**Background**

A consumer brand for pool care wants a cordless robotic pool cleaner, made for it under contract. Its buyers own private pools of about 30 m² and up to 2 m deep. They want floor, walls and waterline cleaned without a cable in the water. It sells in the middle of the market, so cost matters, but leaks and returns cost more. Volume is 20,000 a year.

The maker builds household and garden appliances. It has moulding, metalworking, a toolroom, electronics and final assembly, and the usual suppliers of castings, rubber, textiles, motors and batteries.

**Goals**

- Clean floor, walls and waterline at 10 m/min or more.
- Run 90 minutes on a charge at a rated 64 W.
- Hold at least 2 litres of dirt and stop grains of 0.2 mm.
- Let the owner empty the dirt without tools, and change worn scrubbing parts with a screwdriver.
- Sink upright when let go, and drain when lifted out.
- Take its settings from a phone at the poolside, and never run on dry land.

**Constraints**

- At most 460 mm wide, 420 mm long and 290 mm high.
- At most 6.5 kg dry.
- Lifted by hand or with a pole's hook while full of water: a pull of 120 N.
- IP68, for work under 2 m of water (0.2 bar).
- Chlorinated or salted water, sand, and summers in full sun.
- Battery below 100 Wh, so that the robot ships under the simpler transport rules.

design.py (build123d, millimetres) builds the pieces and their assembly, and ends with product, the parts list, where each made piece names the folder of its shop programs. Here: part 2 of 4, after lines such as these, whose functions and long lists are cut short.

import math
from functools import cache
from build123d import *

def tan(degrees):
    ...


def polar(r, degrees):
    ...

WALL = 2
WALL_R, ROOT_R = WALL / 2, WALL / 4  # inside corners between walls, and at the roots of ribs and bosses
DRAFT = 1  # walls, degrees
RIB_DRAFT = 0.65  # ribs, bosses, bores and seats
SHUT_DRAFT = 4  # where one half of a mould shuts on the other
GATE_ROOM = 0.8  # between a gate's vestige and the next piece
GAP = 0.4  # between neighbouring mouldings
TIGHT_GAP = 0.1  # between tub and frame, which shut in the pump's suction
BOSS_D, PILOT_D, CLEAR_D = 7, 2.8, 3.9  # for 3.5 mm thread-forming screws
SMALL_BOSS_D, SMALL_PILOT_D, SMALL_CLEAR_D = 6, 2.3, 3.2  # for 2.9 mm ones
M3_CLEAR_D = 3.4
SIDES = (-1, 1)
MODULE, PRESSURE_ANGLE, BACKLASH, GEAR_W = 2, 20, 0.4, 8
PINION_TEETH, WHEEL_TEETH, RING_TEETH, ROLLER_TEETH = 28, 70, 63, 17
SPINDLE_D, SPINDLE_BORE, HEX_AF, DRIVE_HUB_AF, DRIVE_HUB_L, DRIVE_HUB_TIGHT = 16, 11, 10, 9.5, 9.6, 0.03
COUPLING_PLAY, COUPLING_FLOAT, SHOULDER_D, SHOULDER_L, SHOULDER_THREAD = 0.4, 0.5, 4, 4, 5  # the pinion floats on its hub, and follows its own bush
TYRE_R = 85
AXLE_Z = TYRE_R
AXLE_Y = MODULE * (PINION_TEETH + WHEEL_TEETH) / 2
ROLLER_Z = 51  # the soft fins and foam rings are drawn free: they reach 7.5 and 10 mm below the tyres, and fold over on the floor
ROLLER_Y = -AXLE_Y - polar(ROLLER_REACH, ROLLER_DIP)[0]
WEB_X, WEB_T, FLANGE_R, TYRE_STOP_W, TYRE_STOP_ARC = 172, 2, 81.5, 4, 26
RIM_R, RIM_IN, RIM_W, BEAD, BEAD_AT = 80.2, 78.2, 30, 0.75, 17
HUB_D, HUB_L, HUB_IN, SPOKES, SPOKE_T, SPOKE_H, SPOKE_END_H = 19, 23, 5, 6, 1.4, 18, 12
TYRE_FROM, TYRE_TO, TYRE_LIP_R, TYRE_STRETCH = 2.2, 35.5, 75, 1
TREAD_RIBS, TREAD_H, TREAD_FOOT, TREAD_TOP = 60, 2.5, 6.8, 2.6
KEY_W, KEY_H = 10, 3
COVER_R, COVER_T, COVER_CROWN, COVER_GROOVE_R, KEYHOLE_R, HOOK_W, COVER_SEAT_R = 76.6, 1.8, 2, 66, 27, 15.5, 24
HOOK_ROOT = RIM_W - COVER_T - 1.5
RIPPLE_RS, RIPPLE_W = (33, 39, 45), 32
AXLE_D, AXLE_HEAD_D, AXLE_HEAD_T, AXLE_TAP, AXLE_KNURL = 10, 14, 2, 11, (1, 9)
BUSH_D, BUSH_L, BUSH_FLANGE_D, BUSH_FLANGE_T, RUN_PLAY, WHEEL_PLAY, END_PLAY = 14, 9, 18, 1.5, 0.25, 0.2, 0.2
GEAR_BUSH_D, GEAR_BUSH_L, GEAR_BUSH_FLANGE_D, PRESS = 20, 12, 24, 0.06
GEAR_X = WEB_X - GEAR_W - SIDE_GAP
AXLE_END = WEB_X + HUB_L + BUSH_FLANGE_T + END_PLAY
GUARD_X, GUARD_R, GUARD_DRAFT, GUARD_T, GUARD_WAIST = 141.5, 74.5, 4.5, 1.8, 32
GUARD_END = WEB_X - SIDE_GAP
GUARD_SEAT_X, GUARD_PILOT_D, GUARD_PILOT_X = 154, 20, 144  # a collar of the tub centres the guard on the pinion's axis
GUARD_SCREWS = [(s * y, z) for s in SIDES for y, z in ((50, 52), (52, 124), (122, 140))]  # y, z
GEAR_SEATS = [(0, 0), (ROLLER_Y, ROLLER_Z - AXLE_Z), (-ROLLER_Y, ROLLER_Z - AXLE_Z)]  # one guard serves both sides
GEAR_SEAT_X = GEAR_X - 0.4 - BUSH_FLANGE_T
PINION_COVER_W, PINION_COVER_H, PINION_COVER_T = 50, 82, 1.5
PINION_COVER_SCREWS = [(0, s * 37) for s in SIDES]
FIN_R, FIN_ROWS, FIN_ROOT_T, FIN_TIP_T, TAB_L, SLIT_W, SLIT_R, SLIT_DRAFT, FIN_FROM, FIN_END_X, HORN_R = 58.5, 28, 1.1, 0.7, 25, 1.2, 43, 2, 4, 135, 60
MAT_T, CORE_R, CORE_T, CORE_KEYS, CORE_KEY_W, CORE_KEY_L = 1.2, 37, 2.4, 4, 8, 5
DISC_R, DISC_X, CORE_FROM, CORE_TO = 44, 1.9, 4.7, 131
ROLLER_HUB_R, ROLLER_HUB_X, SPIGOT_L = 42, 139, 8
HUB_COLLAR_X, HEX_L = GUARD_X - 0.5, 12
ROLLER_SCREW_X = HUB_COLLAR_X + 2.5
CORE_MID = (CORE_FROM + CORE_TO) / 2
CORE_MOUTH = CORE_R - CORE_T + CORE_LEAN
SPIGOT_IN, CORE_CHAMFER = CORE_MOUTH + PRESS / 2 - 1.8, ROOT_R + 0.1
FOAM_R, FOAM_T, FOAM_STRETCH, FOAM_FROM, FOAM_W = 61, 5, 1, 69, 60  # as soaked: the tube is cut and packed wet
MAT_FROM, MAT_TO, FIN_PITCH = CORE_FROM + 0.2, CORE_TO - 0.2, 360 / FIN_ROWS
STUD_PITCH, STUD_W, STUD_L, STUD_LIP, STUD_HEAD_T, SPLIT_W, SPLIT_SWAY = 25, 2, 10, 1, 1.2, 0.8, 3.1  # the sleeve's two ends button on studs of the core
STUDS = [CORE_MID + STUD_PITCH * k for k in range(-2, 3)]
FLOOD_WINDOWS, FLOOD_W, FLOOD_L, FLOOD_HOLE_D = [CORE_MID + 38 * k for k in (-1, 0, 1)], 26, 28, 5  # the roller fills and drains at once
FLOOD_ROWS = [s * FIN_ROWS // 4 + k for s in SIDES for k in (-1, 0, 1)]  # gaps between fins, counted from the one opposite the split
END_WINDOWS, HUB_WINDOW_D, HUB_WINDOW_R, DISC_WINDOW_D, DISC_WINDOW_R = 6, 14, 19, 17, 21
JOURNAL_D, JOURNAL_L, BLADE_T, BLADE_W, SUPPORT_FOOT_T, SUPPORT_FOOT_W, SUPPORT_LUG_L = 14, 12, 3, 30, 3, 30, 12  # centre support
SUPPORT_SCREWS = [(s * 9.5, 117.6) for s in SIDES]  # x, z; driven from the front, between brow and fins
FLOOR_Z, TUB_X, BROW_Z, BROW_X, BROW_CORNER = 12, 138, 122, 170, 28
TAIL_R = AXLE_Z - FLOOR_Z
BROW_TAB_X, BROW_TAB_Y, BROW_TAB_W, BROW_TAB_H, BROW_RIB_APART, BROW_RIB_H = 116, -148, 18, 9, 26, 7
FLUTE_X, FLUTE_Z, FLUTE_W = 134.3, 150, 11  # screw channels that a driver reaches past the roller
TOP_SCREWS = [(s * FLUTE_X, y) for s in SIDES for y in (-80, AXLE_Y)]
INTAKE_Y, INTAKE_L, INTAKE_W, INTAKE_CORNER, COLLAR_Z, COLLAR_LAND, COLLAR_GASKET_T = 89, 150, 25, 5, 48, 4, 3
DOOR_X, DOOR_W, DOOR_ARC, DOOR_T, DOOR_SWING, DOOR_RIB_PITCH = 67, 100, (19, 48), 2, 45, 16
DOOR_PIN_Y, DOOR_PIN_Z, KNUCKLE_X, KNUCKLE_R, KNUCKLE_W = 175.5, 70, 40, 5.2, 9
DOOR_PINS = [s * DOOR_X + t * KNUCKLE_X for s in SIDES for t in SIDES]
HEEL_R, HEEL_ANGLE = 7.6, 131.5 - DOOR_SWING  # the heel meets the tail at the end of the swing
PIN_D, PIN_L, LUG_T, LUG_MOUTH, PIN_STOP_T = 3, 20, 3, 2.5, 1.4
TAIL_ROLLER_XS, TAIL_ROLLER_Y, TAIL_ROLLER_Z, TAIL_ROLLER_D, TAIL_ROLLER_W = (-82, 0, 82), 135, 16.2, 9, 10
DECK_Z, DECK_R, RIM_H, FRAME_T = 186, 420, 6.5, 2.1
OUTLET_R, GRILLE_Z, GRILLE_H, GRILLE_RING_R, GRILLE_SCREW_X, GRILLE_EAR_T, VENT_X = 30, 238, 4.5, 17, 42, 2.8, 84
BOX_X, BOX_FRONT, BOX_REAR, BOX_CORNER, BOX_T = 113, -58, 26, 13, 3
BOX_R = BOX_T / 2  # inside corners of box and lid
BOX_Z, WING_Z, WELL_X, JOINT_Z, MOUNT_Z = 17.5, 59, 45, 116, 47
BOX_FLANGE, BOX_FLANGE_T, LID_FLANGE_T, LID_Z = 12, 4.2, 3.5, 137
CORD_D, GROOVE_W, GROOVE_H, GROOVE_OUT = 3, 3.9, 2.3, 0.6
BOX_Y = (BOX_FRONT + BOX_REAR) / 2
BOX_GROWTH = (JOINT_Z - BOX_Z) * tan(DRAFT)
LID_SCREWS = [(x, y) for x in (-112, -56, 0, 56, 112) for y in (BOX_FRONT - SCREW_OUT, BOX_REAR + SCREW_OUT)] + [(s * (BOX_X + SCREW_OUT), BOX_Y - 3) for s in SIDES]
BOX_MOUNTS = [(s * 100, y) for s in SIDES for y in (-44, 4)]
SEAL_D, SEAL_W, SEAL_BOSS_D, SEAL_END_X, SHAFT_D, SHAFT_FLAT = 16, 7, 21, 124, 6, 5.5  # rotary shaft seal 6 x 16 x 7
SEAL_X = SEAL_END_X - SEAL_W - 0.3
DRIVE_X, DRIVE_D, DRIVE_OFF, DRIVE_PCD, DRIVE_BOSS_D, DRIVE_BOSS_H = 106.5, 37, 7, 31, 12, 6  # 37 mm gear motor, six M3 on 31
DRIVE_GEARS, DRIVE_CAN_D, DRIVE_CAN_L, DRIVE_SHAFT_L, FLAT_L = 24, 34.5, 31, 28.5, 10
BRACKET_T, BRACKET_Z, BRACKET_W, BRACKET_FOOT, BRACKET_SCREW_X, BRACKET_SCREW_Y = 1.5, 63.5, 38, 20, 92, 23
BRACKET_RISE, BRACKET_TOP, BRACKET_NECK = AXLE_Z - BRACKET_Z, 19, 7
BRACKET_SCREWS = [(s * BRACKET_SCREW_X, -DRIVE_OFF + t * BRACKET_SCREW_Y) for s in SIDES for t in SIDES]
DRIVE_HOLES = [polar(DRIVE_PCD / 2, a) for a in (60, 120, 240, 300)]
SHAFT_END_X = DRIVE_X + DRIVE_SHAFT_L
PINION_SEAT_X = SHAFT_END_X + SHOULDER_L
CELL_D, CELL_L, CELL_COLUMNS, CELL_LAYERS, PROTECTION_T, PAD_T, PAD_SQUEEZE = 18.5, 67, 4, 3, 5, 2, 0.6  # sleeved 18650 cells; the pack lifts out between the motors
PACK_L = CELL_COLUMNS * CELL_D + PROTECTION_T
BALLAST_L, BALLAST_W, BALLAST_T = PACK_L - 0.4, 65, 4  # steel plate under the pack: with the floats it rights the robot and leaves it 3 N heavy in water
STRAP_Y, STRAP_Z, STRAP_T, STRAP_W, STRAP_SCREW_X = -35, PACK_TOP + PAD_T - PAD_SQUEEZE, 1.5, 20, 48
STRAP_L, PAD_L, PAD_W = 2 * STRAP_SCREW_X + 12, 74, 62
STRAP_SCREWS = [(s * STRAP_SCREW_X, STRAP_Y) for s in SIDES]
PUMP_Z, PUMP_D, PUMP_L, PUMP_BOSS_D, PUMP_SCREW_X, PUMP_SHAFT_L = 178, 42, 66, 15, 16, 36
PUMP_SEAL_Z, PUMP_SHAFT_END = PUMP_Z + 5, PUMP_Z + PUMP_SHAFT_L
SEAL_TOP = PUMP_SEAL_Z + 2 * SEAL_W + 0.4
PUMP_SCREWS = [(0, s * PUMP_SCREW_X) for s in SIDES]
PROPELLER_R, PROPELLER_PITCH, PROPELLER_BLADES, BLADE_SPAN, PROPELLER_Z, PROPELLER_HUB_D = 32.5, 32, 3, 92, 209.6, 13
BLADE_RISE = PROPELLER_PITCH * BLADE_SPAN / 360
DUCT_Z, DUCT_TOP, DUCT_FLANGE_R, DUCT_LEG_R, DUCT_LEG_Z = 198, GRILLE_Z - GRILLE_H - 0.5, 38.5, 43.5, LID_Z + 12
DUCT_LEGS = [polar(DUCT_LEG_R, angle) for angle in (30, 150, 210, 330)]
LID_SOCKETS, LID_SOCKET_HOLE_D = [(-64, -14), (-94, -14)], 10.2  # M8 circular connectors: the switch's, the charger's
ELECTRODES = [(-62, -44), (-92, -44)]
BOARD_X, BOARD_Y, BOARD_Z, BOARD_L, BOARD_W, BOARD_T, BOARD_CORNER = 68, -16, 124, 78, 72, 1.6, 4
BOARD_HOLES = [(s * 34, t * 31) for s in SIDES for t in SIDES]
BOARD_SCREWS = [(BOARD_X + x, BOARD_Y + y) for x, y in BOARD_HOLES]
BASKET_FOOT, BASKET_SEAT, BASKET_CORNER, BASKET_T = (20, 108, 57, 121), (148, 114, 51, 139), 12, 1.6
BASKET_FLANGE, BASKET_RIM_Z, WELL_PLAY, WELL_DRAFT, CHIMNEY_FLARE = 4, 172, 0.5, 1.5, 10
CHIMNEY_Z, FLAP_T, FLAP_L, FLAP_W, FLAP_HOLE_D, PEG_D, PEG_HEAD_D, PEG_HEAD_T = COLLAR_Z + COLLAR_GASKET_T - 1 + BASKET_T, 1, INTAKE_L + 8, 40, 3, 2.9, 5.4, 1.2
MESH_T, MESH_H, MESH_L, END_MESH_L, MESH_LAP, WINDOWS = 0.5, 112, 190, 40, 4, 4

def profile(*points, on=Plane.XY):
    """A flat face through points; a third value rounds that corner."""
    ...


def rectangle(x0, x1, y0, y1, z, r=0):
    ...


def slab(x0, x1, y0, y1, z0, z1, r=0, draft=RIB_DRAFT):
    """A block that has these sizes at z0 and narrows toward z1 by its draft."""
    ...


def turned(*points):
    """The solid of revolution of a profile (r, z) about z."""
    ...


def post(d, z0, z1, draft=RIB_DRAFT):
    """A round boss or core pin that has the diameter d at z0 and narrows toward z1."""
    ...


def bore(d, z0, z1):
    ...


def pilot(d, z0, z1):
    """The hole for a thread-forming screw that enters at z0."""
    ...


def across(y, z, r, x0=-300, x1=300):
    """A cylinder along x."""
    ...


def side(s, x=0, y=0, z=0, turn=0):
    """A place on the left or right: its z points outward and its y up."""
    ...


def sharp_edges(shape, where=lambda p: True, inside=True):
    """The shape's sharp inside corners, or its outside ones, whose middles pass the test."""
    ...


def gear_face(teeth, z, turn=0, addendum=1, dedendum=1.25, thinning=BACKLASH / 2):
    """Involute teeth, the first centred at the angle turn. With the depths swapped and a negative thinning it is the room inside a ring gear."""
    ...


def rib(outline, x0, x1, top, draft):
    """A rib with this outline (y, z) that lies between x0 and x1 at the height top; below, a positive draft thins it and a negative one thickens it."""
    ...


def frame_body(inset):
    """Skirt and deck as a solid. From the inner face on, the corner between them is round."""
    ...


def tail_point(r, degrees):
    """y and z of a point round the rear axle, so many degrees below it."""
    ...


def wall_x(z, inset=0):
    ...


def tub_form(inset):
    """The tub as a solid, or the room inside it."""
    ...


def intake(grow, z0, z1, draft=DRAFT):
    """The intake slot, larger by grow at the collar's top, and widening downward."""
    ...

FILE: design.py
def pin_lugs(outline, pin, mouth, x, width):
    """Two slit lugs, width apart, into which a pin snaps from the direction mouth; beyond them two low fins stop its ends."""
    pair = lambda apart: [Plane.YZ.offset(x + s * apart / 2) for s in SIDES]
    with BuildPart() as lugs:
        with BuildSketch(*pair(width + 2 * GAP + LUG_T)):
            add(profile(*outline))
            with Locations(Pos(*pin) * Rot(0, 0, mouth)):
                Circle(PIN_D / 2, mode=Mode.SUBTRACT)
                half = [(-10, 0.5), (0, 0.6), (0, LUG_MOUTH / 2), (2, LUG_MOUTH / 2), (6, LUG_MOUTH)]
                Polygon(*[(u, -v) for u, v in half], *half[::-1], align=None, mode=Mode.SUBTRACT)
        extrude(amount=LUG_T / 2, both=True)
        with BuildSketch(*pair(PIN_L + 2 * GAP + PIN_STOP_T)):
            add(profile(*outline))
            with Locations(Pos(*pin) * Rot(0, 0, mouth)):
                Polygon((-12, -2.8), (0.5, -2), (0.5, 2), (-12, 2.8), align=None, mode=Mode.INTERSECT)
        extrude(amount=PIN_STOP_T / 2, both=True)
    return lugs.part


def pinion_hole(s):
    return side(s, 0, 0, AXLE_Z) * post(SPINDLE_D + 0.6, TUB_X - 2, GUARD_PILOT_X, -DRAFT)


def support_place(x, z, y=ROLLER_Y):
    """On the axis of one of the centre support's screws, z pointing forward."""
    return Pos(x, y, z) * Rot(90, 0, 0)


def drain(s):
    low, high = tail_point(TAIL_R, DOOR_ARC[1] - 4)[1], tail_point(TAIL_R, DOOR_ARC[0] + 3)[1]
    return Plane.XZ * slab(s * DOOR_X - DOOR_W / 2 + 5, s * DOOR_X + DOOR_W / 2 - 5, low, high, -145, -175, 3, -DRAFT)


@cache
def make_tub():
    door_lug = [tail_point(TAIL_R - 1, 5.5), (DOOR_PIN_Y + 3.5, DOOR_PIN_Z + 4.5, 2), (DOOR_PIN_Y + 3.5, DOOR_PIN_Z - 4.2, 1), tail_point(TAIL_R - 1, 16.5)]
    roller_lug = [tail_point(TAIL_R - 1, 64), (TAIL_ROLLER_Y - 4, TAIL_ROLLER_Z - 3.2, 1), (TAIL_ROLLER_Y + 4, TAIL_ROLLER_Z - 3.2, 1), tail_point(TAIL_R - 1, 52)]
    with BuildPart() as tub:
        add(tub_form(0))
        add(tub_form(WALL), mode=Mode.SUBTRACT)
        fillet(sharp_edges(tub.part), WALL_R)
        add(frame_body(FRAME_T + TIGHT_GAP) + slab(-200, 200, -200, 200, 0, AXLE_Z, draft=0), mode=Mode.INTERSECT)
        with Locations(*[(s * BROW_TAB_X, BROW_TAB_Y) for s in SIDES]):
            add(slab(-BROW_TAB_W / 2, BROW_TAB_W / 2, -1.2, 1.2, BROW_Z + 1, BROW_Z - BROW_TAB_H, draft=DRAFT))
            with GridLocations(BROW_RIB_APART, 0, 2, 1):
                add(slab(-1, 1, -1.2, 6, BROW_Z + 1, BROW_Z - BROW_RIB_H, draft=DRAFT))
        for x, z in SUPPORT_SCREWS:  # lugs for the centre support
            add([support_place(x, z) * bore(BOSS_D - 0.6, 0, -SUPPORT_LUG_L), slab(x - 1.5, x + 1.5, ROLLER_Y, ROLLER_Y + SUPPORT_LUG_L, BROW_Z + 0.5, z, draft=0)])
            add(support_place(x, z) * pilot(PILOT_D, 0, 1 - SUPPORT_LUG_L), mode=Mode.SUBTRACT)
        add(Pos(0, INTAKE_Y) * intake(0, COLLAR_Z, COLLAR_Z - WALL), mode=Mode.SUBTRACT)
        for s in SIDES:
            r = GUARD_PILOT_D / 2
            add(side(s, 0, 0, AXLE_Z) * turned((0, wall_x(AXLE_Z, 1)), (r + 0.06, wall_x(AXLE_Z, 1)), (r, GUARD_PILOT_X - 0.5), (r - 0.5, GUARD_PILOT_X), (0, GUARD_PILOT_X)))
            for y, z in GUARD_SCREWS:
                with Locations(side(s, 0, y, z)):
                    add(post(BOSS_D, GUARD_SEAT_X, wall_x(z, 1), -RIB_DRAFT))
                    add(pilot(PILOT_D, GUARD_SEAT_X, wall_x(z, 0.2)), mode=Mode.SUBTRACT)
            add([pinion_hole(s), drain(s)], mode=Mode.SUBTRACT)
        fillet(sharp_edges(tub.part, lambda p: abs(abs(p.X) - wall_x(p.Z)) < 0.1 and abs(p.Y) < -ROLLER_Y and p.Z < FLUTE_Z - WALL - 1), ROOT_R)
        add([pin_lugs(door_lug, (DOOR_PIN_Y, DOOR_PIN_Z), 0, x, KNUCKLE_W) for x in DOOR_PINS])
        add([pin_lugs(roller_lug, (TAIL_ROLLER_Y, TAIL_ROLLER_Z), -90, x, TAIL_ROLLER_W) for x in TAIL_ROLLER_XS])
        with Locations(*[(x, y, FLUTE_Z) for x, y in TOP_SCREWS], *[(x, y, MOUNT_Z) for x, y in BOX_MOUNTS]):
            add(bore(CLEAR_D, 0, -WALL - 1), mode=Mode.SUBTRACT)
    return tub.part


@cache
def make_collar_gasket():
    """Stuck on the intake's collar; the basket squeezes it by a third, so that no sand gets round the filter"""
    with BuildPart() as gasket:
        with BuildSketch():
            for grow, mode in ((COLLAR_LAND, Mode.ADD), (GAP, Mode.SUBTRACT)):
                RectangleRounded(INTAKE_L + 2 * grow, INTAKE_W + 2 * grow, INTAKE_CORNER + grow, mode=mode)
        extrude(amount=COLLAR_GASKET_T)
    return gasket.part


@cache
def make_drain_door():
    """Built in place about the rear axle, at x = 0."""
    inner, outer, first, last = TAIL_R + 0.15, TAIL_R + 0.15 + DOOR_T, *DOOR_ARC
    wedge = lambda r, a, b, half: across(AXLE_Y, AXLE_Z, r, -half, half) & Solid.extrude(profile((AXLE_Y, AXLE_Z), tail_point(120, a), tail_point(120, b), on=Plane.YZ.offset(-60)), (120, 0, 0))
    heel = polar(HEEL_R, HEEL_ANGLE)
    with BuildPart() as door:
        add(wedge(outer, first, last, DOOR_W / 2))
        with BuildSketch(*[Plane.YZ.offset(DOOR_RIB_PITCH * k) for k in range(-2, 3)]):  # ribs
            with BuildLine():
                ThreePointArc(tail_point(outer + 0.2, first), tail_point(outer + 1.6, (first + last) / 2), tail_point(outer + 0.2, last))
                Polyline(tail_point(outer + 0.2, last), tail_point(inner, last), tail_point(inner, first), tail_point(outer + 0.2, first))
            make_face()
        extrude(amount=0.8, both=True)
        with Locations((-KNUCKLE_X, 0, 0), (KNUCKLE_X, 0, 0)):
            add(across(DOOR_PIN_Y, DOOR_PIN_Z, KNUCKLE_R, -KNUCKLE_W / 2, KNUCKLE_W / 2))
            arm = profile((DOOR_PIN_Y + 3.2, DOOR_PIN_Z - 4), (DOOR_PIN_Y, DOOR_PIN_Z - 3), tail_point(inner, first - 1), tail_point(inner, first + 3), tail_point(outer, first + 5), on=Plane.YZ.offset(-KNUCKLE_W / 2))
            stop = profile((DOOR_PIN_Y + heel[0], DOOR_PIN_Z + heel[1]), (DOOR_PIN_Y, DOOR_PIN_Z + 3), (DOOR_PIN_Y + 4, DOOR_PIN_Z + 3), (DOOR_PIN_Y + heel[0] + 1.2, DOOR_PIN_Z + heel[1] - 0.3), on=Plane.YZ.offset(-KNUCKLE_W / 2))
            add([Solid.extrude(face, (KNUCKLE_W, 0, 0)) for face in (arm, stop)])
        add([across(AXLE_Y, AXLE_Z, inner), across(DOOR_PIN_Y, DOOR_PIN_Z, (PIN_D + RUN_PLAY) / 2)], mode=Mode.SUBTRACT)
    return door.part


@cache
def make_tail_roller():
    r, hole, half = TAIL_ROLLER_D / 2, (PIN_D + RUN_PLAY) / 2, TAIL_ROLLER_W / 2
    upper = [(hole, half - 0.3), (hole + 0.3, half), (r - 0.6, half), (r - 0.1, half - 0.6)]
    with BuildPart() as roller:
        add(turned(*upper, (r, 0), *[(x, -z) for x, z in upper[::-1]]))
    return roller.part


# ---- Guards, wheels and gears: z points outward, y up


def guard_form(inset, end):
    """The guard as a solid, or the room inside it."""
    z0, grow = GUARD_X + inset, inset * tan(GUARD_DRAFT) - inset
    drums = [Pos(s * AXLE_Y, 0) * post(2 * (GUARD_R + grow), z0, end, -GUARD_DRAFT) for s in SIDES]
    return slab(-AXLE_Y / 2, AXLE_Y / 2, -GUARD_WAIST - grow, GUARD_WAIST + grow, z0, end, draft=-GUARD_DRAFT).fuse(*drums)


def axle_seat():
    """Tight all round over the axle's knurl; beyond it four crush ribs steady the axle"""
    step = GUARD_X + AXLE_KNURL[1]
    ribs = [Rot(0, 0, turn) * slab(-AXLE_D, AXLE_D, -0.4, 0.4, WEB_X, step, draft=-RIB_DRAFT) for turn in (0, 90)]
    return bore(AXLE_D - PRESS, GUARD_X, WEB_X).fuse(*post(AXLE_D + 0.6, step, WEB_X, -RIB_DRAFT).cut(*ribs).solids())


def sand_notch():
    """Sand falls out of the guard here"""
    return slab(-14, 14, -GUARD_R - 6, -GUARD_R + 6, GEAR_X - 2, GUARD_END + 1, draft=-3)


@cache
def make_gear_guard():
    floor = GUARD_X + GUARD_T
    axles, sockets = [(-AXLE_Y, 0), (AXLE_Y, 0)], [(y, z - AXLE_Z) for y, z in GUARD_SCREWS]
    with BuildPart() as guard:
        add(guard_form(0, GUARD_END))
        add(guard_form(GUARD_T, GUARD_END + 1), mode=Mode.SUBTRACT)
        fillet(sharp_edges(guard.part), GUARD_T / 2)
        with Locations(*axles):
            add(post(AXLE_D + 5.5, WEB_X - HUB_IN - BUSH_FLANGE_T - END_PLAY, floor - 1, -RIB_DRAFT))
            with PolarLocations(0, 4):
                add(rib([(AXLE_D / 2 + 1, floor - 1), (GUARD_R - 0.5, floor - 1), (GUARD_R - 0.5, GUARD_SEAT_X - 5), (AXLE_D / 2 + 1, GEAR_X)], -0.6, 0.6, GEAR_X + 1, -RIB_DRAFT))
        for y, z in sockets:  # ribs lead a knock on the wheel from its axle to three screws
            way = Vector(math.copysign(AXLE_Y, y) - y, -z)
            add(Pos(y, z) * Rot(0, 0, math.degrees(math.atan2(way.Y, way.X))) * slab(0, way.length, -0.8, 0.8, floor - 1, GUARD_SEAT_X + 1))
        with Locations(*GEAR_SEATS):
            add(post(GEAR_BUSH_D + 4.5, GEAR_SEAT_X, floor - 1, -RIB_DRAFT))
        with Locations(*sockets):
            add(post(BOSS_D + 5, GUARD_SEAT_X + WALL, floor - 1, -DRAFT))
        fillet(sharp_edges(guard.part), ROOT_R)
        with Locations(*GEAR_SEATS):
            add([post(GEAR_BUSH_D, GEAR_SEAT_X, GEAR_SEAT_X - GEAR_BUSH_L), post(GEAR_BUSH_D - 2, GEAR_SEAT_X - GEAR_BUSH_L, GUARD_X, DRAFT)], mode=Mode.SUBTRACT)
        add(post(GUARD_PILOT_D + 0.1, GUARD_PILOT_X + GAP, GUARD_X, -DRAFT), mode=Mode.SUBTRACT)
        with Locations(*sockets):
            add([post(BOSS_D + GAP, GUARD_SEAT_X, GUARD_X, -DRAFT), bore(CLEAR_D, GUARD_SEAT_X, GUARD_SEAT_X + WALL)], mode=Mode.SUBTRACT)
        with PolarLocations(0, 2):  # lugs for the pinion's cover: as wide as their bosses where they meet the wall, and gusseted
            y, r = PINION_COVER_SCREWS[1][1], SMALL_BOSS_D / 2 + 0.2
            gusset = rib([(GUARD_WAIST - 1, GUARD_X + 3), (y + 2, WEB_X - 11), (y + 2, WEB_X - 9.5), (GUARD_WAIST - 1, WEB_X - 9.5)], -0.9, 0.9, WEB_X, RIB_DRAFT)
            lug = slab(0.2 - r, r - 0.2, GUARD_WAIST, y, GUARD_END, WEB_X - 10.4)
            add([Pos(0, y) * post(2 * r, WEB_X, WEB_X - 10.5), (lug + gusset) - guard_form(GUARD_T / 2, WEB_X)])
        with Locations(*PINION_COVER_SCREWS):
            add(pilot(SMALL_PILOT_D, WEB_X, WEB_X - 9), mode=Mode.SUBTRACT)
        with Locations(*axles):
            add([axle_seat(), sand_notch()], mode=Mode.SUBTRACT)
    return guard.part


@cache
def make_pinion_cover():
    """Shuts the guard between the two wheels; the hole lets a driver reach the pinion's screw"""
    with BuildPart() as cover:
        with BuildSketch():
            RectangleRounded(PINION_COVER_W, PINION_COVER_H, 2)
            with PolarLocations(AXLE_Y, 2):
                Circle(FLANGE_R + 1.2, mode=Mode.SUBTRACT)
            with Locations(*PINION_COVER_SCREWS):
                Circle(SMALL_CLEAR_D / 2, mode=Mode.SUBTRACT)
            Circle(3.5, mode=Mode.SUBTRACT)
        extrude(amount=PINION_COVER_T)
    return cover.part


@cache
def make_stub_axle():
    """z = 0 is the underside of its head."""
    r, length = AXLE_D / 2, AXLE_END - GUARD_X
    with BuildPart() as axle:
        add(turned((0, -AXLE_HEAD_T), (AXLE_HEAD_D / 2, -AXLE_HEAD_T, 0.5), (AXLE_HEAD_D / 2, 0), (r, 0), (r, length - 0.6), (r - 0.6, length), (0, length)))
        add(turned((0, length), (2.5, length), (2.5, length - AXLE_TAP), (2.1, length - AXLE_TAP), (2.1, length - AXLE_TAP - 2.5), (0, length - AXLE_TAP - 3.76)), mode=Mode.SUBTRACT)  # M5
    return axle.part


def bush(hole, d, length, flange_d, draft):
    """z = 0 is the underside of the flange; hole and d are the sizes there. The outside narrows as its seat does, the hole by draft."""
    r, inner, lean = (d + PRESS) / 2, hole / 2, lambda depth: depth * tan(RIB_DRAFT)
    with BuildPart() as part:
        add(turned((inner - length * tan(draft), -length), (r - 0.5, -length), (r - lean(length - 0.8), 0.8 - length), (r, 0), (flange_d / 2, 0), (flange_d / 2, BUSH_FLANGE_T), (inner + 0.4, BUSH_FLANGE_T), (inner + tan(draft), 1)))
    return part.part


@cache
def make_wheel_bush():
    """Closest at its flange, so that a wheel is guided at the two ends of its hub."""
    return bush(AXLE_D + WHEEL_PLAY, BUSH_D, BUSH_L, BUSH_FLANGE_D, -RIB_DRAFT)


@cache
def make_gear_bush():
    return bush(SPINDLE_D + RUN_PLAY, GEAR_BUSH_D, GEAR_BUSH_L, GEAR_BUSH_FLANGE_D, RIB_DRAFT)


def tyre_seat(stretch=0):
    """The rim's outside from the web on."""
    return [(r - stretch, z) for r, z in ((RIM_R, WEB_T), (RIM_R, RIM_W - TYRE_STOP_W), (RIM_R - 0.2, RIM_W))]


def tyre_stop(stretch=0):
    """One of six lugs, square toward the flange and ramped outward: the tyre snaps over them and cannot walk off"""
    z, arc = RIM_W - TYRE_STOP_W - 0.1 * stretch, TYRE_STOP_ARC + stretch
    section = [(RIM_R - 1, z), (FLANGE_R, z), (FLANGE_R - 0.05, z + 1), (RIM_R - 1, RIM_W)]
    return Solid.revolve(profile(*[(r - stretch, h) for r, h in section], on=Plane.XZ.rotated((0, 0, -arc / 2))), arc, Axis.Z)


@cache
def make_wheel():
    lean, seat = RIM_W * tan(RIB_DRAFT), tyre_seat()
    with BuildPart() as wheel:
        add(turned((0, -HUB_IN), (HUB_D / 2 - 0.1, -HUB_IN), (HUB_D / 2, 0, WALL_R), (FLANGE_R, 0), (FLANGE_R, WEB_T), (*seat[0], ROOT_R), *seat[1:], (RIM_IN + lean, RIM_W), (RIM_IN + lean - BEAD, BEAD_AT + 1.5), (RIM_IN + lean - BEAD, BEAD_AT + 0.6),
                   (RIM_IN + 0.8 * lean, BEAD_AT), (RIM_IN, WEB_T, WALL_R), (HUB_D / 2, WEB_T, WALL_R), (HUB_D / 2 - 0.25, HUB_L), (0, HUB_L)))
        with PolarLocations(0, SPOKES):
            add(tyre_stop())
            add(rib([(HUB_D / 2 - 1, 1), (RIM_IN + 1, 1), (RIM_IN + 1, SPOKE_END_H), (RIM_IN - 6, SPOKE_END_H), (COVER_SEAT_R + 4, SPOKE_H), (HUB_D / 2 - 1, SPOKE_H)], -SPOKE_T / 2 + 0.2, SPOKE_T / 2 - 0.2, SPOKE_H, -RIB_DRAFT).rotate(Axis.Z, -90))
        fillet(sharp_edges(wheel.part, lambda p: p.Z < SPOKE_END_H + 1 or math.hypot(p.X, p.Y) < HUB_D), ROOT_R)
        extrude(gear_face(WHEEL_TEETH, 0, 180 / WHEEL_TEETH) - gear_face(RING_TEETH, 0, addendum=1.25, dedendum=0.7, thinning=-BACKLASH / 2), amount=GEAR_W, dir=(0, 0, -1))
        with PolarLocations(40, SPOKES, 180 / SPOKES):  # windows let the water out
            add(bore(34, 0, WEB_T), mode=Mode.SUBTRACT)
        with PolarLocations(RIM_IN - WALL_R - 2.5, SPOKES, 180 / SPOKES):  # and these the air from under the rim
            add(bore(4.5, 0, WEB_T), mode=Mode.SUBTRACT)
        with PolarLocations(0, SPOKES, 180 / SPOKES):  # notches for the tyre's keys
            add(slab(RIM_IN - 2, FLANGE_R + 1, -KEY_W / 2, KEY_W / 2, RIM_W - KEY_H, RIM_W + 1, draft=-DRAFT), mode=Mode.SUBTRACT)
        add([post(BUSH_D, end, (HUB_L - HUB_IN) / 2) for end in (-HUB_IN, HUB_L)], mode=Mode.SUBTRACT)
    return wheel.part

@cache
def make_tyre():
    base = TYRE_R - TREAD_H
    with BuildPart() as tyre:
        with BuildSketch(Plane.XY.offset(TYRE_FROM)):
            Circle(base)
            with PolarLocations(0, TREAD_RIBS):
                Polygon((base - 0.4, -TREAD_FOOT / 2), (TYRE_R, -TREAD_TOP / 2), (TYRE_R, TREAD_TOP / 2), (base - 0.4, TREAD_FOOT / 2), align=None)
        extrude(amount=TYRE_TO - TYRE_FROM)
        add(turned((0, WEB_T), *tyre_seat(TYRE_STRETCH), (TYRE_LIP_R - 0.2, RIM_W), (TYRE_LIP_R + 0.3, TYRE_TO), (0, TYRE_TO)), mode=Mode.SUBTRACT)
        with PolarLocations(0, SPOKES):
            add(tyre_stop(TYRE_STRETCH), mode=Mode.SUBTRACT)
        with PolarLocations(0, SPOKES, 180 / SPOKES):
            add(slab(RIM_IN, RIM_R + 1, 0.2 - KEY_W / 2, KEY_W / 2 - 0.2, RIM_W + 1, RIM_W - KEY_H + 0.2, draft=2))  # keys
    return tyre.part


def crown(drop, to, r=80):
    """What lies between the wheel cover's domed face, lowered by drop, and the height to."""
    radius = COVER_R**2 / (2 * COVER_CROWN)
    edge = lambda x: (x, 0, RIM_W + COVER_CROWN - drop - radius + math.sqrt(radius**2 - x**2))
    section = Wire([Edge.make_spline([edge(0), edge(r / 2), edge(r)], [(1, 0, 0), (1, 0, -r / radius)]), *Wire.make_polygon([edge(r), (r + 0.2, 0, to), (0, 0, to), edge(0)], close=False).edges()])
    return Solid.revolve(Face(section), 360, Axis.Z)


def cover_hooks(z):
    """The rooms of the wheel cover's hooks, which taper from their roots down to z."""
    return [Rot(0, 0, 360 * k / SPOKES) * slab(COVER_GROOVE_R, 100, -HOOK_W / 2, HOOK_W / 2, HOOK_ROOT, z, draft=SHUT_DRAFT) for k in range(SPOKES)]


@cache
def make_wheel_cover():
    foot, barb = SPOKE_END_H + 1, RIM_IN + RIM_W * tan(RIB_DRAFT) - 0.15
    with BuildPart() as cover:
        add(turned((0, foot), (COVER_R + 0.2, foot), (barb, BEAD_AT - 1.2), (barb, BEAD_AT - 0.1), (COVER_R + 0.1, BEAD_AT - 0.1), (COVER_R - 0.1, RIM_W + 4), (0, RIM_W + 4)))
        add([crown(0, RIM_W + 6), crown(COVER_T, foot, COVER_R - 1.5)], mode=Mode.SUBTRACT)
        add(bore(2 * TYRE_R, foot, HOOK_ROOT) - cover_hooks(foot), mode=Mode.SUBTRACT)  # six hooks remain of the skirt
        add(turned((COVER_SEAT_R - 0.55, SPOKE_H + 0.1), (COVER_SEAT_R + 0.55, SPOKE_H + 0.1), (COVER_SEAT_R + 0.7, RIM_W + 0.6), (COVER_SEAT_R - 0.7, RIM_W + 0.6)))  # stands on the spokes
        add(slab(-4, 4, -COVER_R - 2, -TYRE_LIP_R, BEAD_AT, RIM_W + 4, draft=0), mode=Mode.SUBTRACT)  # pry notch under the tyre's lip
        with BuildSketch(mode=Mode.PRIVATE) as ripples:
            for r in RIPPLE_RS[::-1]:
                Circle(r + 0.9)
                Circle(r - 0.9, mode=Mode.SUBTRACT)
            Rectangle(COVER_R, RIPPLE_W, align=(Align.MIN, Align.CENTER), mode=Mode.INTERSECT)
        with BuildSketch(mode=Mode.PRIVATE) as sunk:  # keyhole with its centre boss and three ripples, and the ring groove
            with Locations((COVER_R / 2, 0)):
                SlotCenterToCenter(COVER_R, 2 * KEYHOLE_R)
            Circle(COVER_GROOVE_R, mode=Mode.INTERSECT)
            Circle(KEYHOLE_R - 1.5, mode=Mode.SUBTRACT)
            add(ripples.sketch, mode=Mode.SUBTRACT)
            add(Face(Wire.make_circle(COVER_GROOVE_R + 0.7), [Wire.make_circle(COVER_GROOVE_R - 0.7)]))
        add(Solid.extrude(sunk.face(), (0, 0, RIM_W + 4)) & crown(0.5, RIM_W + 6), mode=Mode.SUBTRACT)
    return cover.part


def d_bore(mouth, end, draft=RIB_DRAFT, play=0.04):
    """For a 6 mm shaft with its flat toward +y; closest at its end."""
    return post(SHAFT_D + play, end, mouth, -draft) & slab(-5, 5, -5, SHAFT_FLAT - SHAFT_D / 2 + play / 2, end, mouth, draft=-draft)


def journal():
    """Profile of a spindle where it runs in its bush."""
    return [(SPINDLE_D / 2 + run * tan(RIB_DRAFT), GEAR_SEAT_X + run) for run in (-GEAR_BUSH_L, GEAR_X - GEAR_SEAT_X)]


def gear_on_spindle(teeth):
    """A gear, cored out from its outer face, on a hollow spindle."""
    extrude(gear_face(teeth, GEAR_X), amount=GEAR_W, dir=(0, 0, 1))
    add(post(MODULE * (teeth - 2.5) - 5, GEAR_X + 2.6, GEAR_X + GEAR_W, -DRAFT), mode=Mode.SUBTRACT)


def hexagon(af, z0, z1, draft=RIB_DRAFT):
    """A hexagon that has af across its flats at z0 and narrows toward z1."""
    corners = lambda flats, z: Wire.make_polygon([(*polar(flats / math.sqrt(3), 60 * k), z) for k in range(6)])
    return Solid.make_loft([corners(af, z0), corners(af - 2 * abs(z1 - z0) * tan(draft), z1)], ruled=True)


@cache
def make_drive_hub():
    """Drawn on to the shaft's flat by a screw, on the bench; its chamfered hexagon drives the pinion"""
    with BuildPart() as hub:
        add([hexagon(DRIVE_HUB_AF, 0, DRIVE_HUB_L - 0.5, 0), hexagon(DRIVE_HUB_AF - 0.3, DRIVE_HUB_L - 0.5, DRIVE_HUB_L, 45)])
        add([d_bore(0, DRIVE_HUB_L, 0, -DRIVE_HUB_TIGHT), d_bore(0, 0.3, 45, 0.25)], mode=Mode.SUBTRACT)
    return hub.part


@cache
def make_pinion():
    nose, floor, r, socket = SHAFT_END_X - FLAT_L + 0.5, SHAFT_END_X + COUPLING_FLOAT, SPINDLE_D / 2, DRIVE_HUB_AF + COUPLING_PLAY
    with BuildPart() as pinion:
        gear_on_spindle(PINION_TEETH)
        with PolarLocations(0, 6):
            add(slab(r - 1, MODULE * PINION_TEETH / 2 - 4, -0.8, 0.8, GEAR_X + 1, GEAR_X + GEAR_W - 1))
        add(turned((0, nose), (r - 0.5, nose), (r - 0.33, PINION_SEAT_X + 1), *journal(), (r, GEAR_X + GEAR_W - 1), (0, GEAR_X + GEAR_W - 1)))
        add([post(SPINDLE_BORE, GEAR_X + GEAR_W, PINION_SEAT_X, 1.5), bore(SHOULDER_D + 1, floor, PINION_SEAT_X), hexagon(socket, floor, nose, -RIB_DRAFT)], mode=Mode.SUBTRACT)
        add(hexagon(socket + 1, nose, nose + 1, 30), mode=Mode.SUBTRACT)  # lead-in
    return pinion.part


@cache
def make_roller_gear():
    r = SPINDLE_D / 2
    with BuildPart() as gear:
        gear_on_spindle(ROLLER_TEETH)
        add(turned((0, HUB_COLLAR_X), (r - 0.4, HUB_COLLAR_X), *journal(), (r, GEAR_X + 1), (0, GEAR_X + 1)))
        add(hexagon(HEX_AF - 0.1, HUB_COLLAR_X, HUB_COLLAR_X - HEX_L + GATE_ROOM))
        add([post(SPINDLE_BORE, GEAR_X + GEAR_W, ROLLER_SCREW_X, 1.5), post(CLEAR_D, HUB_COLLAR_X - HEX_L, ROLLER_SCREW_X, -RIB_DRAFT)], mode=Mode.SUBTRACT)
    return gear.part


# ---- Roller: z is the distance from the centre plane


def core_keys(grow, z0, z1, outer=CORE_R + 1, inner=CORE_R - CORE_T - 1, draft=DRAFT):
    return [Rot(0, 0, 360 * (k + 0.5) / CORE_KEYS) * slab(inner, outer, -CORE_KEY_W / 2 - grow, CORE_KEY_W / 2 + grow, z0, z1, draft=draft) for k in range(CORE_KEYS)]


def on_core(degrees, z):
    """A place on the roller's axis: its z points outward at that angle, its y along the roller."""
    return Rot(0, 0, degrees) * side(1, 0, 0, z)


@cache
def core_mouth(z, way):
    """The core's chamfered mouth at z, and its taper in to the middle."""
    return [(CORE_MOUTH + CORE_CHAMFER, z), (CORE_MOUTH, z + way * CORE_CHAMFER), (CORE_R - CORE_T, CORE_MID)]


def make_roller_core():
    neck, w, l = CORE_R + MAT_T + 0.2, STUD_W / 2, STUD_L / 2
    with BuildPart() as core:
        add([turned((CORE_R, CORE_MID), (CORE_R, z), *core_mouth(z, way)) for z, way in ((CORE_FROM, 1), (CORE_TO, -1))])
        add(core_keys(0, CORE_FROM, CORE_FROM + CORE_KEY_L) + core_keys(0, CORE_TO, CORE_TO - CORE_KEY_L), mode=Mode.SUBTRACT)
        with Locations(*[on_core(s * 90, z) for s in SIDES for z in FLOOD_WINDOWS]):
            add(slab(-FLOOD_W / 2, FLOOD_W / 2, -FLOOD_L / 2, FLOOD_L / 2, CORE_R, CORE_R - 7, 4, 3), mode=Mode.SUBTRACT)
        with Locations(*[on_core(180, z) for z in STUDS]):
            add([slab(-w, w, -l, l, CORE_R - 1, neck, 0.8, 0), slab(-w - STUD_LIP, w + STUD_LIP, -l - STUD_LIP, l + STUD_LIP, neck, neck + STUD_HEAD_T, 1.5, 25)])
    return core.part


def spigot(end, z, way):
    """The ring and keys that press into the core's mouth at z."""
    r, tip = CORE_MOUTH + PRESS / 2, z + way * SPIGOT_L
    add(turned((SPIGOT_IN, z), (r, z), (r - 0.07, tip - way), (r - 0.6, tip), (SPIGOT_IN + 0.1, tip)))
    fillet(sharp_edges(end.part, lambda p: abs(p.Z - z) < 0.01), ROOT_R)
    add(core_keys(-0.1, z, z + way * (CORE_KEY_L - 0.2), CORE_R - 1, r - 1))


@cache
def make_centre_disc():
    r = (JOURNAL_D + RUN_PLAY) / 2
    with BuildPart() as disc:
        add(turned((r, DISC_X + ROOT_R), (r + ROOT_R, DISC_X), (DISC_R, DISC_X, 2), (DISC_R, CORE_FROM), (r + 2.1, CORE_FROM), (r + 1.9, JOURNAL_L + 1), (r - 0.12, JOURNAL_L + 1)))
        spigot(disc, CORE_FROM, 1)
        with PolarLocations(DISC_WINDOW_R, END_WINDOWS):
            add(post(DISC_WINDOW_D, DISC_X, CORE_FROM, DRAFT), mode=Mode.SUBTRACT)
    return disc.part


@cache
def make_roller_hub():
    socket, r = HUB_COLLAR_X - HEX_L, ROLLER_HUB_R
    with BuildPart() as hub:
        add(turned((0, socket - 13), (BOSS_D / 2 - 0.2, socket - 13), (BOSS_D / 2, socket - WALL, WALL_R), (7.6, socket - WALL), (7.8, ROLLER_HUB_X - WALL, ROOT_R), (CORE_R - 8, ROLLER_HUB_X - WALL, WALL), (SPIGOT_IN - 0.05, CORE_TO + WALL, WALL), (SPIGOT_IN, CORE_TO),
                   (r, CORE_TO), (r - 0.1, CORE_TO + 2.6, 2), (CORE_R - 1, CORE_TO + 3.6, 4), (CORE_R - 7, ROLLER_HUB_X, 6), (10, ROLLER_HUB_X, ROOT_R), (9.8, HUB_COLLAR_X), (0, HUB_COLLAR_X)))
        spigot(hub, CORE_TO, -1)
        with PolarLocations(HUB_WINDOW_R, END_WINDOWS):
            add(bore(HUB_WINDOW_D, ROLLER_HUB_X - WALL, ROLLER_HUB_X), mode=Mode.SUBTRACT)
        add([hexagon(HEX_AF + 0.05, HUB_COLLAR_X, socket), pilot(PILOT_D, socket, socket - 13)], mode=Mode.SUBTRACT)
    return hub.part


@cache
def fin_row(k):
    """One row of tabs, standing toward +x; the slits of even and odd rows are staggered.
    Under the climbing ring the tabs are lower, and a horn at the outer end keeps the ring on."""
    root, seat, end = CORE_R + MAT_T / 2, FOAM_R - FOAM_T + FOAM_STRETCH, FOAM_FROM + FOAM_W
    tip = lambda z: FIN_R if z < FOAM_FROM else seat
    slits = [z for n in range(6) if (z := DISC_X + (n + (k + 1) / 2) * TAB_L) < MAT_TO - 6]
    marks = {z: [(r, z + s * (SLIT_W / 2 + (r - SLIT_R) * tan(SLIT_DRAFT))) for r, s in ((tip(z), -1), (SLIT_R, -1), (SLIT_R, 1), (tip(z), 1))] for z in slits}
    marks[FOAM_FROM] = [(FIN_R, FOAM_FROM - 0.3), (seat, FOAM_FROM - 0.1)]
    edge = [point for z in sorted(marks) for point in marks[z]]
    horn = [(seat, end + 0.1), (HORN_R, end + 0.3), (HORN_R, FIN_END_X - 1), (ROLLER_HUB_R + 6, FIN_END_X), (ROLLER_HUB_R + 0.5, MAT_TO)]
    outline = profile((root, MAT_FROM), (DISC_R + 0.5, MAT_FROM), (DISC_R + 1, FIN_FROM), (FIN_R, FIN_FROM), *edge, *horn, (root, MAT_TO), on=Plane.XZ.offset(-1))
    section = profile((root, -FIN_ROOT_T / 2), (HORN_R + 0.1, -FIN_TIP_T / 2), (HORN_R + 0.1, FIN_TIP_T / 2), (root, FIN_ROOT_T / 2))
    return Solid.extrude(outline, (0, -2, 0)) & Solid.extrude(section, (0, 0, FIN_END_X + 1))


def sleeve_split():
    """Runs along the sleeve between two rows of fins, and passes the studs on alternate sides: each end has tongues with a buttonhole."""
    half, reach, r0, r1, cuts = SPLIT_W / 2, STUD_PITCH / 2, CORE_R - 1, CORE_R + MAT_T + 1, []
    for k, z in enumerate(STUDS):
        x = SPLIT_SWAY * (-1) ** k
        cuts.append(on_core(180, z) * slab(x - half, x + half, -reach - SPLIT_W, reach + SPLIT_W, r0, r1, draft=0))
    return cuts + [on_core(180, z + reach) * slab(-SPLIT_SWAY, SPLIT_SWAY, -half, half, r0, r1, draft=0) for z in STUDS[:-1]]


@cache
def make_finned_sleeve():
    """Split along its length, so that it unbuttons from the core."""
    inside, outside, w, l = CORE_R - 1, CORE_R + MAT_T + 1, STUD_W / 2 + 0.1, STUD_L / 2 + 0.1
    with BuildPart() as sleeve:
        add(turned((CORE_R, MAT_FROM), (CORE_R + MAT_T, MAT_FROM), (CORE_R + MAT_T, MAT_TO), (CORE_R, MAT_TO)))
        add(sleeve_split(), mode=Mode.SUBTRACT)
        with Locations(*[on_core(180, z) for z in STUDS]):
            add(slab(-w, w, -l, l, inside, outside, 0.8, 0), mode=Mode.SUBTRACT)
        with Locations(*[on_core(row * FIN_PITCH, z) for row in FLOOD_ROWS for z in FLOOD_WINDOWS]):
            add(bore(FLOOD_HOLE_D, inside, outside), mode=Mode.SUBTRACT)
        for k in range(2):
            with PolarLocations(0, FIN_ROWS // 2, (k + 0.5) * FIN_PITCH):
                add(fin_row(k))
    return sleeve.part


@cache
def make_climbing_ring():
    with BuildPart() as foam:
        with BuildSketch():
            Circle(FOAM_R)
            Circle(FOAM_R - FOAM_T, mode=Mode.SUBTRACT)
        extrude(amount=FOAM_W)
    return foam.part


@cache
def make_centre_support():
    """Built about the roller's axis. Its two screws are reached from outside, and it drops out with both halves of the roller."""
    top, r, w, foot = BROW_Z - ROLLER_Z, JOURNAL_D / 2, BLADE_W / 2, SUPPORT_SCREWS[0][1] - ROLLER_Z - BOSS_D / 2
    lean = SUPPORT_SCREWS[1][0] * tan(RIB_DRAFT)
    with BuildPart() as support:
        with BuildSketch(Plane.YZ):
            Circle(r + 3)
            Polygon((-r - 2, 0), (r + 2, 0), (w, top - 2.5), (0, top - 0.5), (0, top), (-w, top), align=None)
        extrude(amount=BLADE_T / 2, both=True)
        for s in SIDES:
            add(side(s) * slab(*sorted((s * lean, -s * (SUPPORT_FOOT_T + lean))), foot, top, 0, SUPPORT_FOOT_W / 2))
            add(side(s) * turned((0, 0), (r, 0), (r - 0.11, JOURNAL_L - 0.8), (r - 0.8, JOURNAL_L), (0, JOURNAL_L)))
            add(side(s) * post(JOURNAL_D - 5, 1.2, JOURNAL_L, -DRAFT), mode=Mode.SUBTRACT)
        fillet(sharp_edges(support.part, lambda p: p.Z < JOURNAL_D), ROOT_R)
        add([support_place(x, z - ROLLER_Z, 0) * bore(CLEAR_D, -1, SUPPORT_FOOT_T + 1) for x, z in SUPPORT_SCREWS], mode=Mode.SUBTRACT)
    return support.part


# ---- Sealed motor unit


def box_outline(grow, z0, z1, draft):
    """The box's plan at the joint, larger by grow."""
    g = BOX_GROWTH + grow
    return slab(-BOX_X - g, BOX_X + g, BOX_FRONT - g, BOX_REAR + g, z0, z1, BOX_CORNER + g, draft)


def box_flange(z1):
    g = BOX_GROWTH + BOX_FLANGE
    return slab(-BOX_X - g, BOX_X + g, BOX_FRONT - g, BOX_REAR + g, JOINT_Z, z1, 12, DRAFT)


def box_form(inset):
    """The box as a solid, or the room inside it: a well for the battery between two wings."""
    wings = [Rot(0, 0, turn) * slab(WELL_X - inset, 200, -100, 100, WING_Z + inset, 0, draft=-DRAFT) for turn in (0, 180)]
    return box_outline(-inset, JOINT_Z, BOX_Z + inset, DRAFT).cut(*wings)


def seal_bore(s):
    """Pilot for the gear motor's boss, and the seat of the shaft seal."""
    guide, seat, inside = DRIVE_BOSS_D / 2 + 0.15, SEAL_D / 2, BOX_X - BOX_T + 0.5
    return side(s, 0, 0, AXLE_Z) * turned((0, inside), (guide, inside), (guide + 0.1, SEAL_X), (seat, SEAL_X), (seat, SEAL_END_X - 0.6), (seat + 0.3, SEAL_END_X), (0, SEAL_END_X))


@cache
def make_motor_box():
    wing = WING_Z + BOX_T
    with BuildPart() as box:
        add([box_form(0), box_flange(JOINT_Z - BOX_FLANGE_T)])
        for s in SIDES:
            add(side(s, 0, 0, AXLE_Z) * post(SEAL_BOSS_D, BOX_X, SEAL_END_X))
        add(box_form(BOX_T), mode=Mode.SUBTRACT)
        fillet(sharp_edges(box.part), BOX_R)
        fillet(sharp_edges(box.part, lambda p: p.Z < wing + 1, inside=False), BOX_R + BOX_T)
        groove = lambda grow, draft: box_outline(GROOVE_OUT + grow, JOINT_Z, JOINT_Z - GROOVE_H, draft)
        add(groove(GROOVE_W / 2, DRAFT) - groove(-GROOVE_W / 2, -DRAFT), mode=Mode.SUBTRACT)
        with Locations(*LID_SCREWS):
            add(post(BOSS_D, JOINT_Z - 3, JOINT_Z - 13))
        with Locations(*BRACKET_SCREWS):
            add([post(BOSS_D, BRACKET_Z, wing - 1, -RIB_DRAFT), post(BOSS_D, BRACKET_Z - 11.5, WING_Z + 1, -RIB_DRAFT)])
        with Locations(*STRAP_SCREWS):
            add(post(BOSS_D, STRAP_Z, wing - 1, -RIB_DRAFT))
        pack = PACK_L / 2 + 0.1
        for s in SIDES:  # cradle of the battery
            for t in SIDES:
                with Locations(Pos(0, BOX_Y) * Rot(0, 0, 90 + 90 * s)):
                    add([slab(pack, WELL_X - BOX_T + 1, t * 20 - 0.9, t * 20 + 0.9, BOX_Z + 2, wing - 8), slab(t * 24 - 0.9, t * 24 + 0.9, CELL_L / 2 + 0.1, BOX_REAR - BOX_Y - 1, BOX_Z + 2, wing - 8)])
        with Locations(*BOX_MOUNTS):
            add(post(BOSS_D, MOUNT_Z, WING_Z + 1, -RIB_DRAFT))
        fillet(sharp_edges(box.part), ROOT_R)
        add([seal_bore(s) for s in SIDES], mode=Mode.SUBTRACT)
        for screws, mouth, end in ((LID_SCREWS, JOINT_Z, JOINT_Z - 11.2), (BRACKET_SCREWS, BRACKET_Z, BRACKET_Z - 9), (STRAP_SCREWS, STRAP_Z, wing), (BOX_MOUNTS, MOUNT_Z, WING_Z + 0.3)):
            with Locations(*screws):
                add(pilot(PILOT_D, mouth, end), mode=Mode.SUBTRACT)
    return box.part


@cache
def make_lid_gasket():
    """A 3 mm cord, moulded endless to the groove's outline; z = 0 is its middle."""
    g = BOX_GROWTH + GROOVE_OUT
    path = rectangle(-BOX_X - g, BOX_X + g, BOX_FRONT - g, BOX_REAR + g, 0, BOX_CORNER + g).outer_wire()
    with BuildPart() as gasket:
        with BuildSketch(Plane(path @ 0, z_dir=path % 0)):
            Circle(CORD_D / 2)
        sweep(path=path)
    return gasket.part


def lid_form(inset):
    """The lid as a solid, or the room inside it: a low dome with the pump motor's tower."""
    return box_outline(-inset, JOINT_Z, LID_Z - inset, DRAFT) + post(PUMP_D + 1.5 + 2 * (BOX_T - inset), PUMP_Z + BOX_T - inset, JOINT_Z + 5, -RIB_DRAFT)


@cache
def make_box_lid():
    ceiling = LID_Z - BOX_T
    with BuildPart() as lid:
        add([lid_form(0), box_flange(JOINT_Z + LID_FLANGE_T), post(SEAL_BOSS_D, SEAL_TOP, PUMP_Z + 1, -RIB_DRAFT)])
        add(lid_form(BOX_T), mode=Mode.SUBTRACT)
        with Locations(*DUCT_LEGS):
            add(post(BOSS_D, DUCT_LEG_Z, LID_Z - 1, -RIB_DRAFT))
        with Locations(*BOARD_SCREWS):
            add(post(SMALL_BOSS_D, BOARD_Z, ceiling + 1, -RIB_DRAFT))
        fillet(sharp_edges(lid.part, lambda p: p.Z < PUMP_Z + 1), BOX_R)
        fillet(sharp_edges(lid.part), ROOT_R)
        add(turned((0, PUMP_Z), (PUMP_BOSS_D / 2 + 0.1, PUMP_Z), (PUMP_BOSS_D / 2 + 0.05, PUMP_Z + 3), (5, PUMP_Z + 3), (5, PUMP_SEAL_Z), (SEAL_D / 2, PUMP_SEAL_Z), (SEAL_D / 2, SEAL_TOP - 0.4), (SEAL_D / 2 + 0.3, SEAL_TOP), (0, SEAL_TOP)), mode=Mode.SUBTRACT)
        with Locations(*LID_SCREWS):
            add(bore(CLEAR_D, JOINT_Z, JOINT_Z + LID_FLANGE_T), mode=Mode.SUBTRACT)
        with Locations(*PUMP_SCREWS):
            add(bore(M3_CLEAR_D, PUMP_Z, PUMP_Z + BOX_T), mode=Mode.SUBTRACT)
        with Locations(*LID_SOCKETS):
            add(bore(LID_SOCKET_HOLE_D, ceiling, LID_Z), mode=Mode.SUBTRACT)
        with Locations(*ELECTRODES):
            add(bore(M3_CLEAR_D, ceiling, LID_Z), mode=Mode.SUBTRACT)
        with Locations(*DUCT_LEGS):
            add(pilot(PILOT_D, DUCT_LEG_Z, LID_Z - 0.3), mode=Mode.SUBTRACT)
        with Locations(*BOARD_SCREWS):
            add(pilot(SMALL_PILOT_D, BOARD_Z, ceiling), mode=Mode.SUBTRACT)
    return lid.part


def bracket_foot(z):
    """Outline of the bracket's foot as (x, z), from z inward."""
    neck, wide, end = -BRACKET_NECK, BRACKET_SCREW_Y + 4.5, -BRACKET_FOOT
    return [(BRACKET_W / 2, z), (BRACKET_W / 2, neck, 1), (wide, neck - 3, 2), (wide, end, 2), (-wide, end, 2), (-wide, neck - 3, 2), (-BRACKET_W / 2, neck, 1), (-BRACKET_W / 2, z)]


@cache
def make_motor_bracket():
    """z = 0 is the motor's face, with the origin on the middle of its gearbox."""
    t, low = BRACKET_T, -BRACKET_RISE
    with BuildPart() as bracket:
        extrude(profile((-BRACKET_W / 2, low + 2 * t), (BRACKET_W / 2, low + 2 * t), (BRACKET_W / 2, BRACKET_TOP, 6), (-BRACKET_W / 2, BRACKET_TOP, 6)), amount=t, dir=(0, 0, 1))
        extrude(profile(*bracket_foot(-t), on=Plane.XZ.offset(-low)), amount=t, dir=(0, 1, 0))
        revolve(rectangle(-BRACKET_W / 2, BRACKET_W / 2, low, low + t, -t), Axis((0, low + 2 * t, -t), (-1, 0, 0)), 90)
        with BuildSketch():
            SlotCenterToCenter(2 * DRIVE_OFF, DRIVE_BOSS_D + 0.4)
            with Locations(*DRIVE_HOLES):
                Circle(M3_CLEAR_D / 2)
        extrude(amount=t, mode=Mode.SUBTRACT)
        with BuildSketch(Plane.XZ.offset(-low)):
            with Locations(*[(s * BRACKET_SCREW_Y, BRACKET_SCREW_X - DRIVE_X) for s in SIDES]):
                Circle(CLEAR_D / 2)
        extrude(amount=-t, mode=Mode.SUBTRACT)
    return bracket.part


@cache
def make_battery_strap():
    with BuildPart() as strap:
        with BuildSketch():
            RectangleRounded(STRAP_L, STRAP_W, 3)
            with PolarLocations(STRAP_SCREW_X, 2):
                Circle(CLEAR_D / 2, mode=Mode.SUBTRACT)
        extrude(amount=STRAP_T)
    return strap.part


@cache
def make_ballast():
    with BuildPart() as plate:
        with BuildSketch():
            RectangleRounded(BALLAST_L, BALLAST_W, BALLAST_T)
        extrude(amount=BALLAST_T)
    return plate.part


def pad(width):
    with BuildPart() as foam:
        with BuildSketch():
            RectangleRounded(PAD_L, width, 5)
        extrude(amount=PAD_T)
    return foam.part


@cache
def make_battery_pad():
    return pad(PAD_W)


@cache
def make_strap_pad():
    return pad(STRAP_W)


@cache
def make_main_board():
    with BuildPart() as board:
        with BuildSketch():
            RectangleRounded(BOARD_L, BOARD_W, BOARD_CORNER)
            with Locations(*BOARD_HOLES):
                Circle(SMALL_CLEAR_D / 2, mode=Mode.SUBTRACT)
        extrude(amount=BOARD_T)
    return board.part


def helicoid(r0, r1, below, above, span=BLADE_SPAN):
    """A solid that follows the blade's left-handed screw surface, which lifts the water when it turns anticlockwise seen from above.
    below and above give its faces' heights from that surface's, at each share of the span."""
    sections = []
    for k in range(7):
        angle = BLADE_SPAN / 2 + span * (k / 6 - 0.5)
        z = PROPELLER_Z + PROPELLER_PITCH * angle / 360
        sections.append(profile(*[(r, h(z, k / 6)) for r, h in ((r0, below), (r1, below), (r1, above), (r0, above))], on=Plane.XZ.rotated((0, 0, BLADE_SPAN - angle))).outer_wire())
    return Solid.make_loft(sections)


@cache
def under_blade(r, foot, span=BLADE_SPAN):
    """What lies below a blade's screw surface, out to r; from each of the blade's edges it slopes down to foot."""
    inner = PROPELLER_HUB_D / 2 - 0.8
    slopes = [profile((s, foot), (s, edge - 2), (0, edge), (s * (foot - edge) * tan(SHUT_DRAFT), foot), on=Plane.YZ.offset(inner)) for s, edge in zip(SIDES, (PROPELLER_Z, PROPELLER_Z + BLADE_RISE))]
    lower, upper = (Solid.extrude(slope, (r - inner, 0, 0)) for slope in slopes)
    return helicoid(inner, r, lambda z, share: foot, lambda z, share: z, span) + upper + Rot(0, 0, BLADE_SPAN) * lower


def make_propeller():
    half = lambda share: 0.6 + 2.4 * share * (1 - share)
    blade = helicoid(PROPELLER_HUB_D / 2 - 1, PROPELLER_R, lambda z, share: z - half(share), lambda z, share: z + half(share))
    r, low, top = PROPELLER_HUB_D / 2, PUMP_SHAFT_END - FLAT_L, PROPELLER_Z + BLADE_RISE + 2
    root = under_blade(r + 1, low, BLADE_SPAN - 0.4) & post(PROPELLER_HUB_D + 0.1, low, top, -DRAFT)  # under a blade the hub's draft runs the other way
    with BuildPart() as propeller:
        add(turned((0, low), (r, low), (r - 0.25, top - 1), (r - 1, top), (0, top)))
        with PolarLocations(0, PROPELLER_BLADES):
            add([blade, root])
        add([d_bore(low, PUMP_SHAFT_END), bore(M3_CLEAR_D, PUMP_SHAFT_END, top), post(7, PUMP_SHAFT_END + 3, top, -DRAFT)], mode=Mode.SUBTRACT)
    return propeller.part


def duct_bore(grow):
    r = PROPELLER_R + 1 + grow
    return [(r + 2, DUCT_Z), (r + 0.25, DUCT_Z + 5), (r, PROPELLER_Z + BLADE_RISE + 3), (OUTLET_R + grow, DUCT_TOP)]


def duct_leg(inset):
    return post(13 - 2 * inset, DUCT_Z + WALL, DUCT_LEG_Z + inset)


@cache
def make_guide_ring():
    with BuildPart() as duct:
        add(turned(*duct_bore(0), *duct_bore(WALL)[::-1]))
        add(post(2 * DUCT_FLANGE_R, DUCT_Z, DUCT_Z + WALL, DRAFT) - bore(2 * PROPELLER_R + 7, DUCT_Z, DUCT_Z + WALL))
        with Locations(*DUCT_LEGS):
            add(duct_leg(0))
        for x, y in DUCT_LEGS:
            add(Rot(0, 0, math.degrees(math.atan2(y, x))) * slab(PROPELLER_R + 3.6, DUCT_LEG_R + 8, -8, 8, DUCT_Z, DUCT_Z + WALL, 3, DRAFT))
        with Locations(*DUCT_LEGS):
            add([duct_leg(WALL), bore(CLEAR_D, DUCT_LEG_Z, DUCT_LEG_Z + WALL)], mode=Mode.SUBTRACT)
    return duct.part


# ---- Filter


def basket_wire(z, inset):
    share = (z - BASKET_FOOT[0]) / (BASKET_SEAT[0] - BASKET_FOOT[0])
    _, half, front, rear = (a + (b - a) * share for a, b in zip(BASKET_FOOT, BASKET_SEAT))
    return rectangle(inset - half, half - inset, front + inset, rear - inset, z, BASKET_CORNER - inset).outer_wire()


def basket_form(inset):
    """The basket as a solid, or the room inside it. Its chimney is a funnel, 6 mm wider all round at the mouth than the collar that it drops over."""
    body = Solid.make_loft([basket_wire(BASKET_FOOT[0] + inset, inset), basket_wire(BASKET_SEAT[0], inset)], ruled=True)
    return body - Pos(0, INTAKE_Y) * intake(COLLAR_LAND + 1 + inset, CHIMNEY_Z - BASKET_T + inset, 0, CHIMNEY_FLARE)

def mesh_planes():
    """The inner faces of the basket's front, rear and ends, with z pointing inward."""
    planes, rise = [], BASKET_SEAT[0] - BASKET_FOOT[0]
    z = BASKET_FOOT[0] + MESH_H / 2 + 9
    size = [a + (b - a) * (z - BASKET_FOOT[0]) / rise for a, b in zip(BASKET_FOOT, BASKET_SEAT)]
    lean = [abs(b - a) / rise for a, b in zip(BASKET_FOOT, BASKET_SEAT)]
    planes += [Plane((0, size[2] + BASKET_T, z), x_dir=(-1, 0, 0), z_dir=(0, 1, lean[2])), Plane((0, size[3] - BASKET_T, z), x_dir=(1, 0, 0), z_dir=(0, -1, lean[3]))]
    return planes + [Plane((s * (size[1] - BASKET_T), INTAKE_Y, z), x_dir=(0, -s, 0), z_dir=(-s, 0, lean[1])) for s in SIDES]
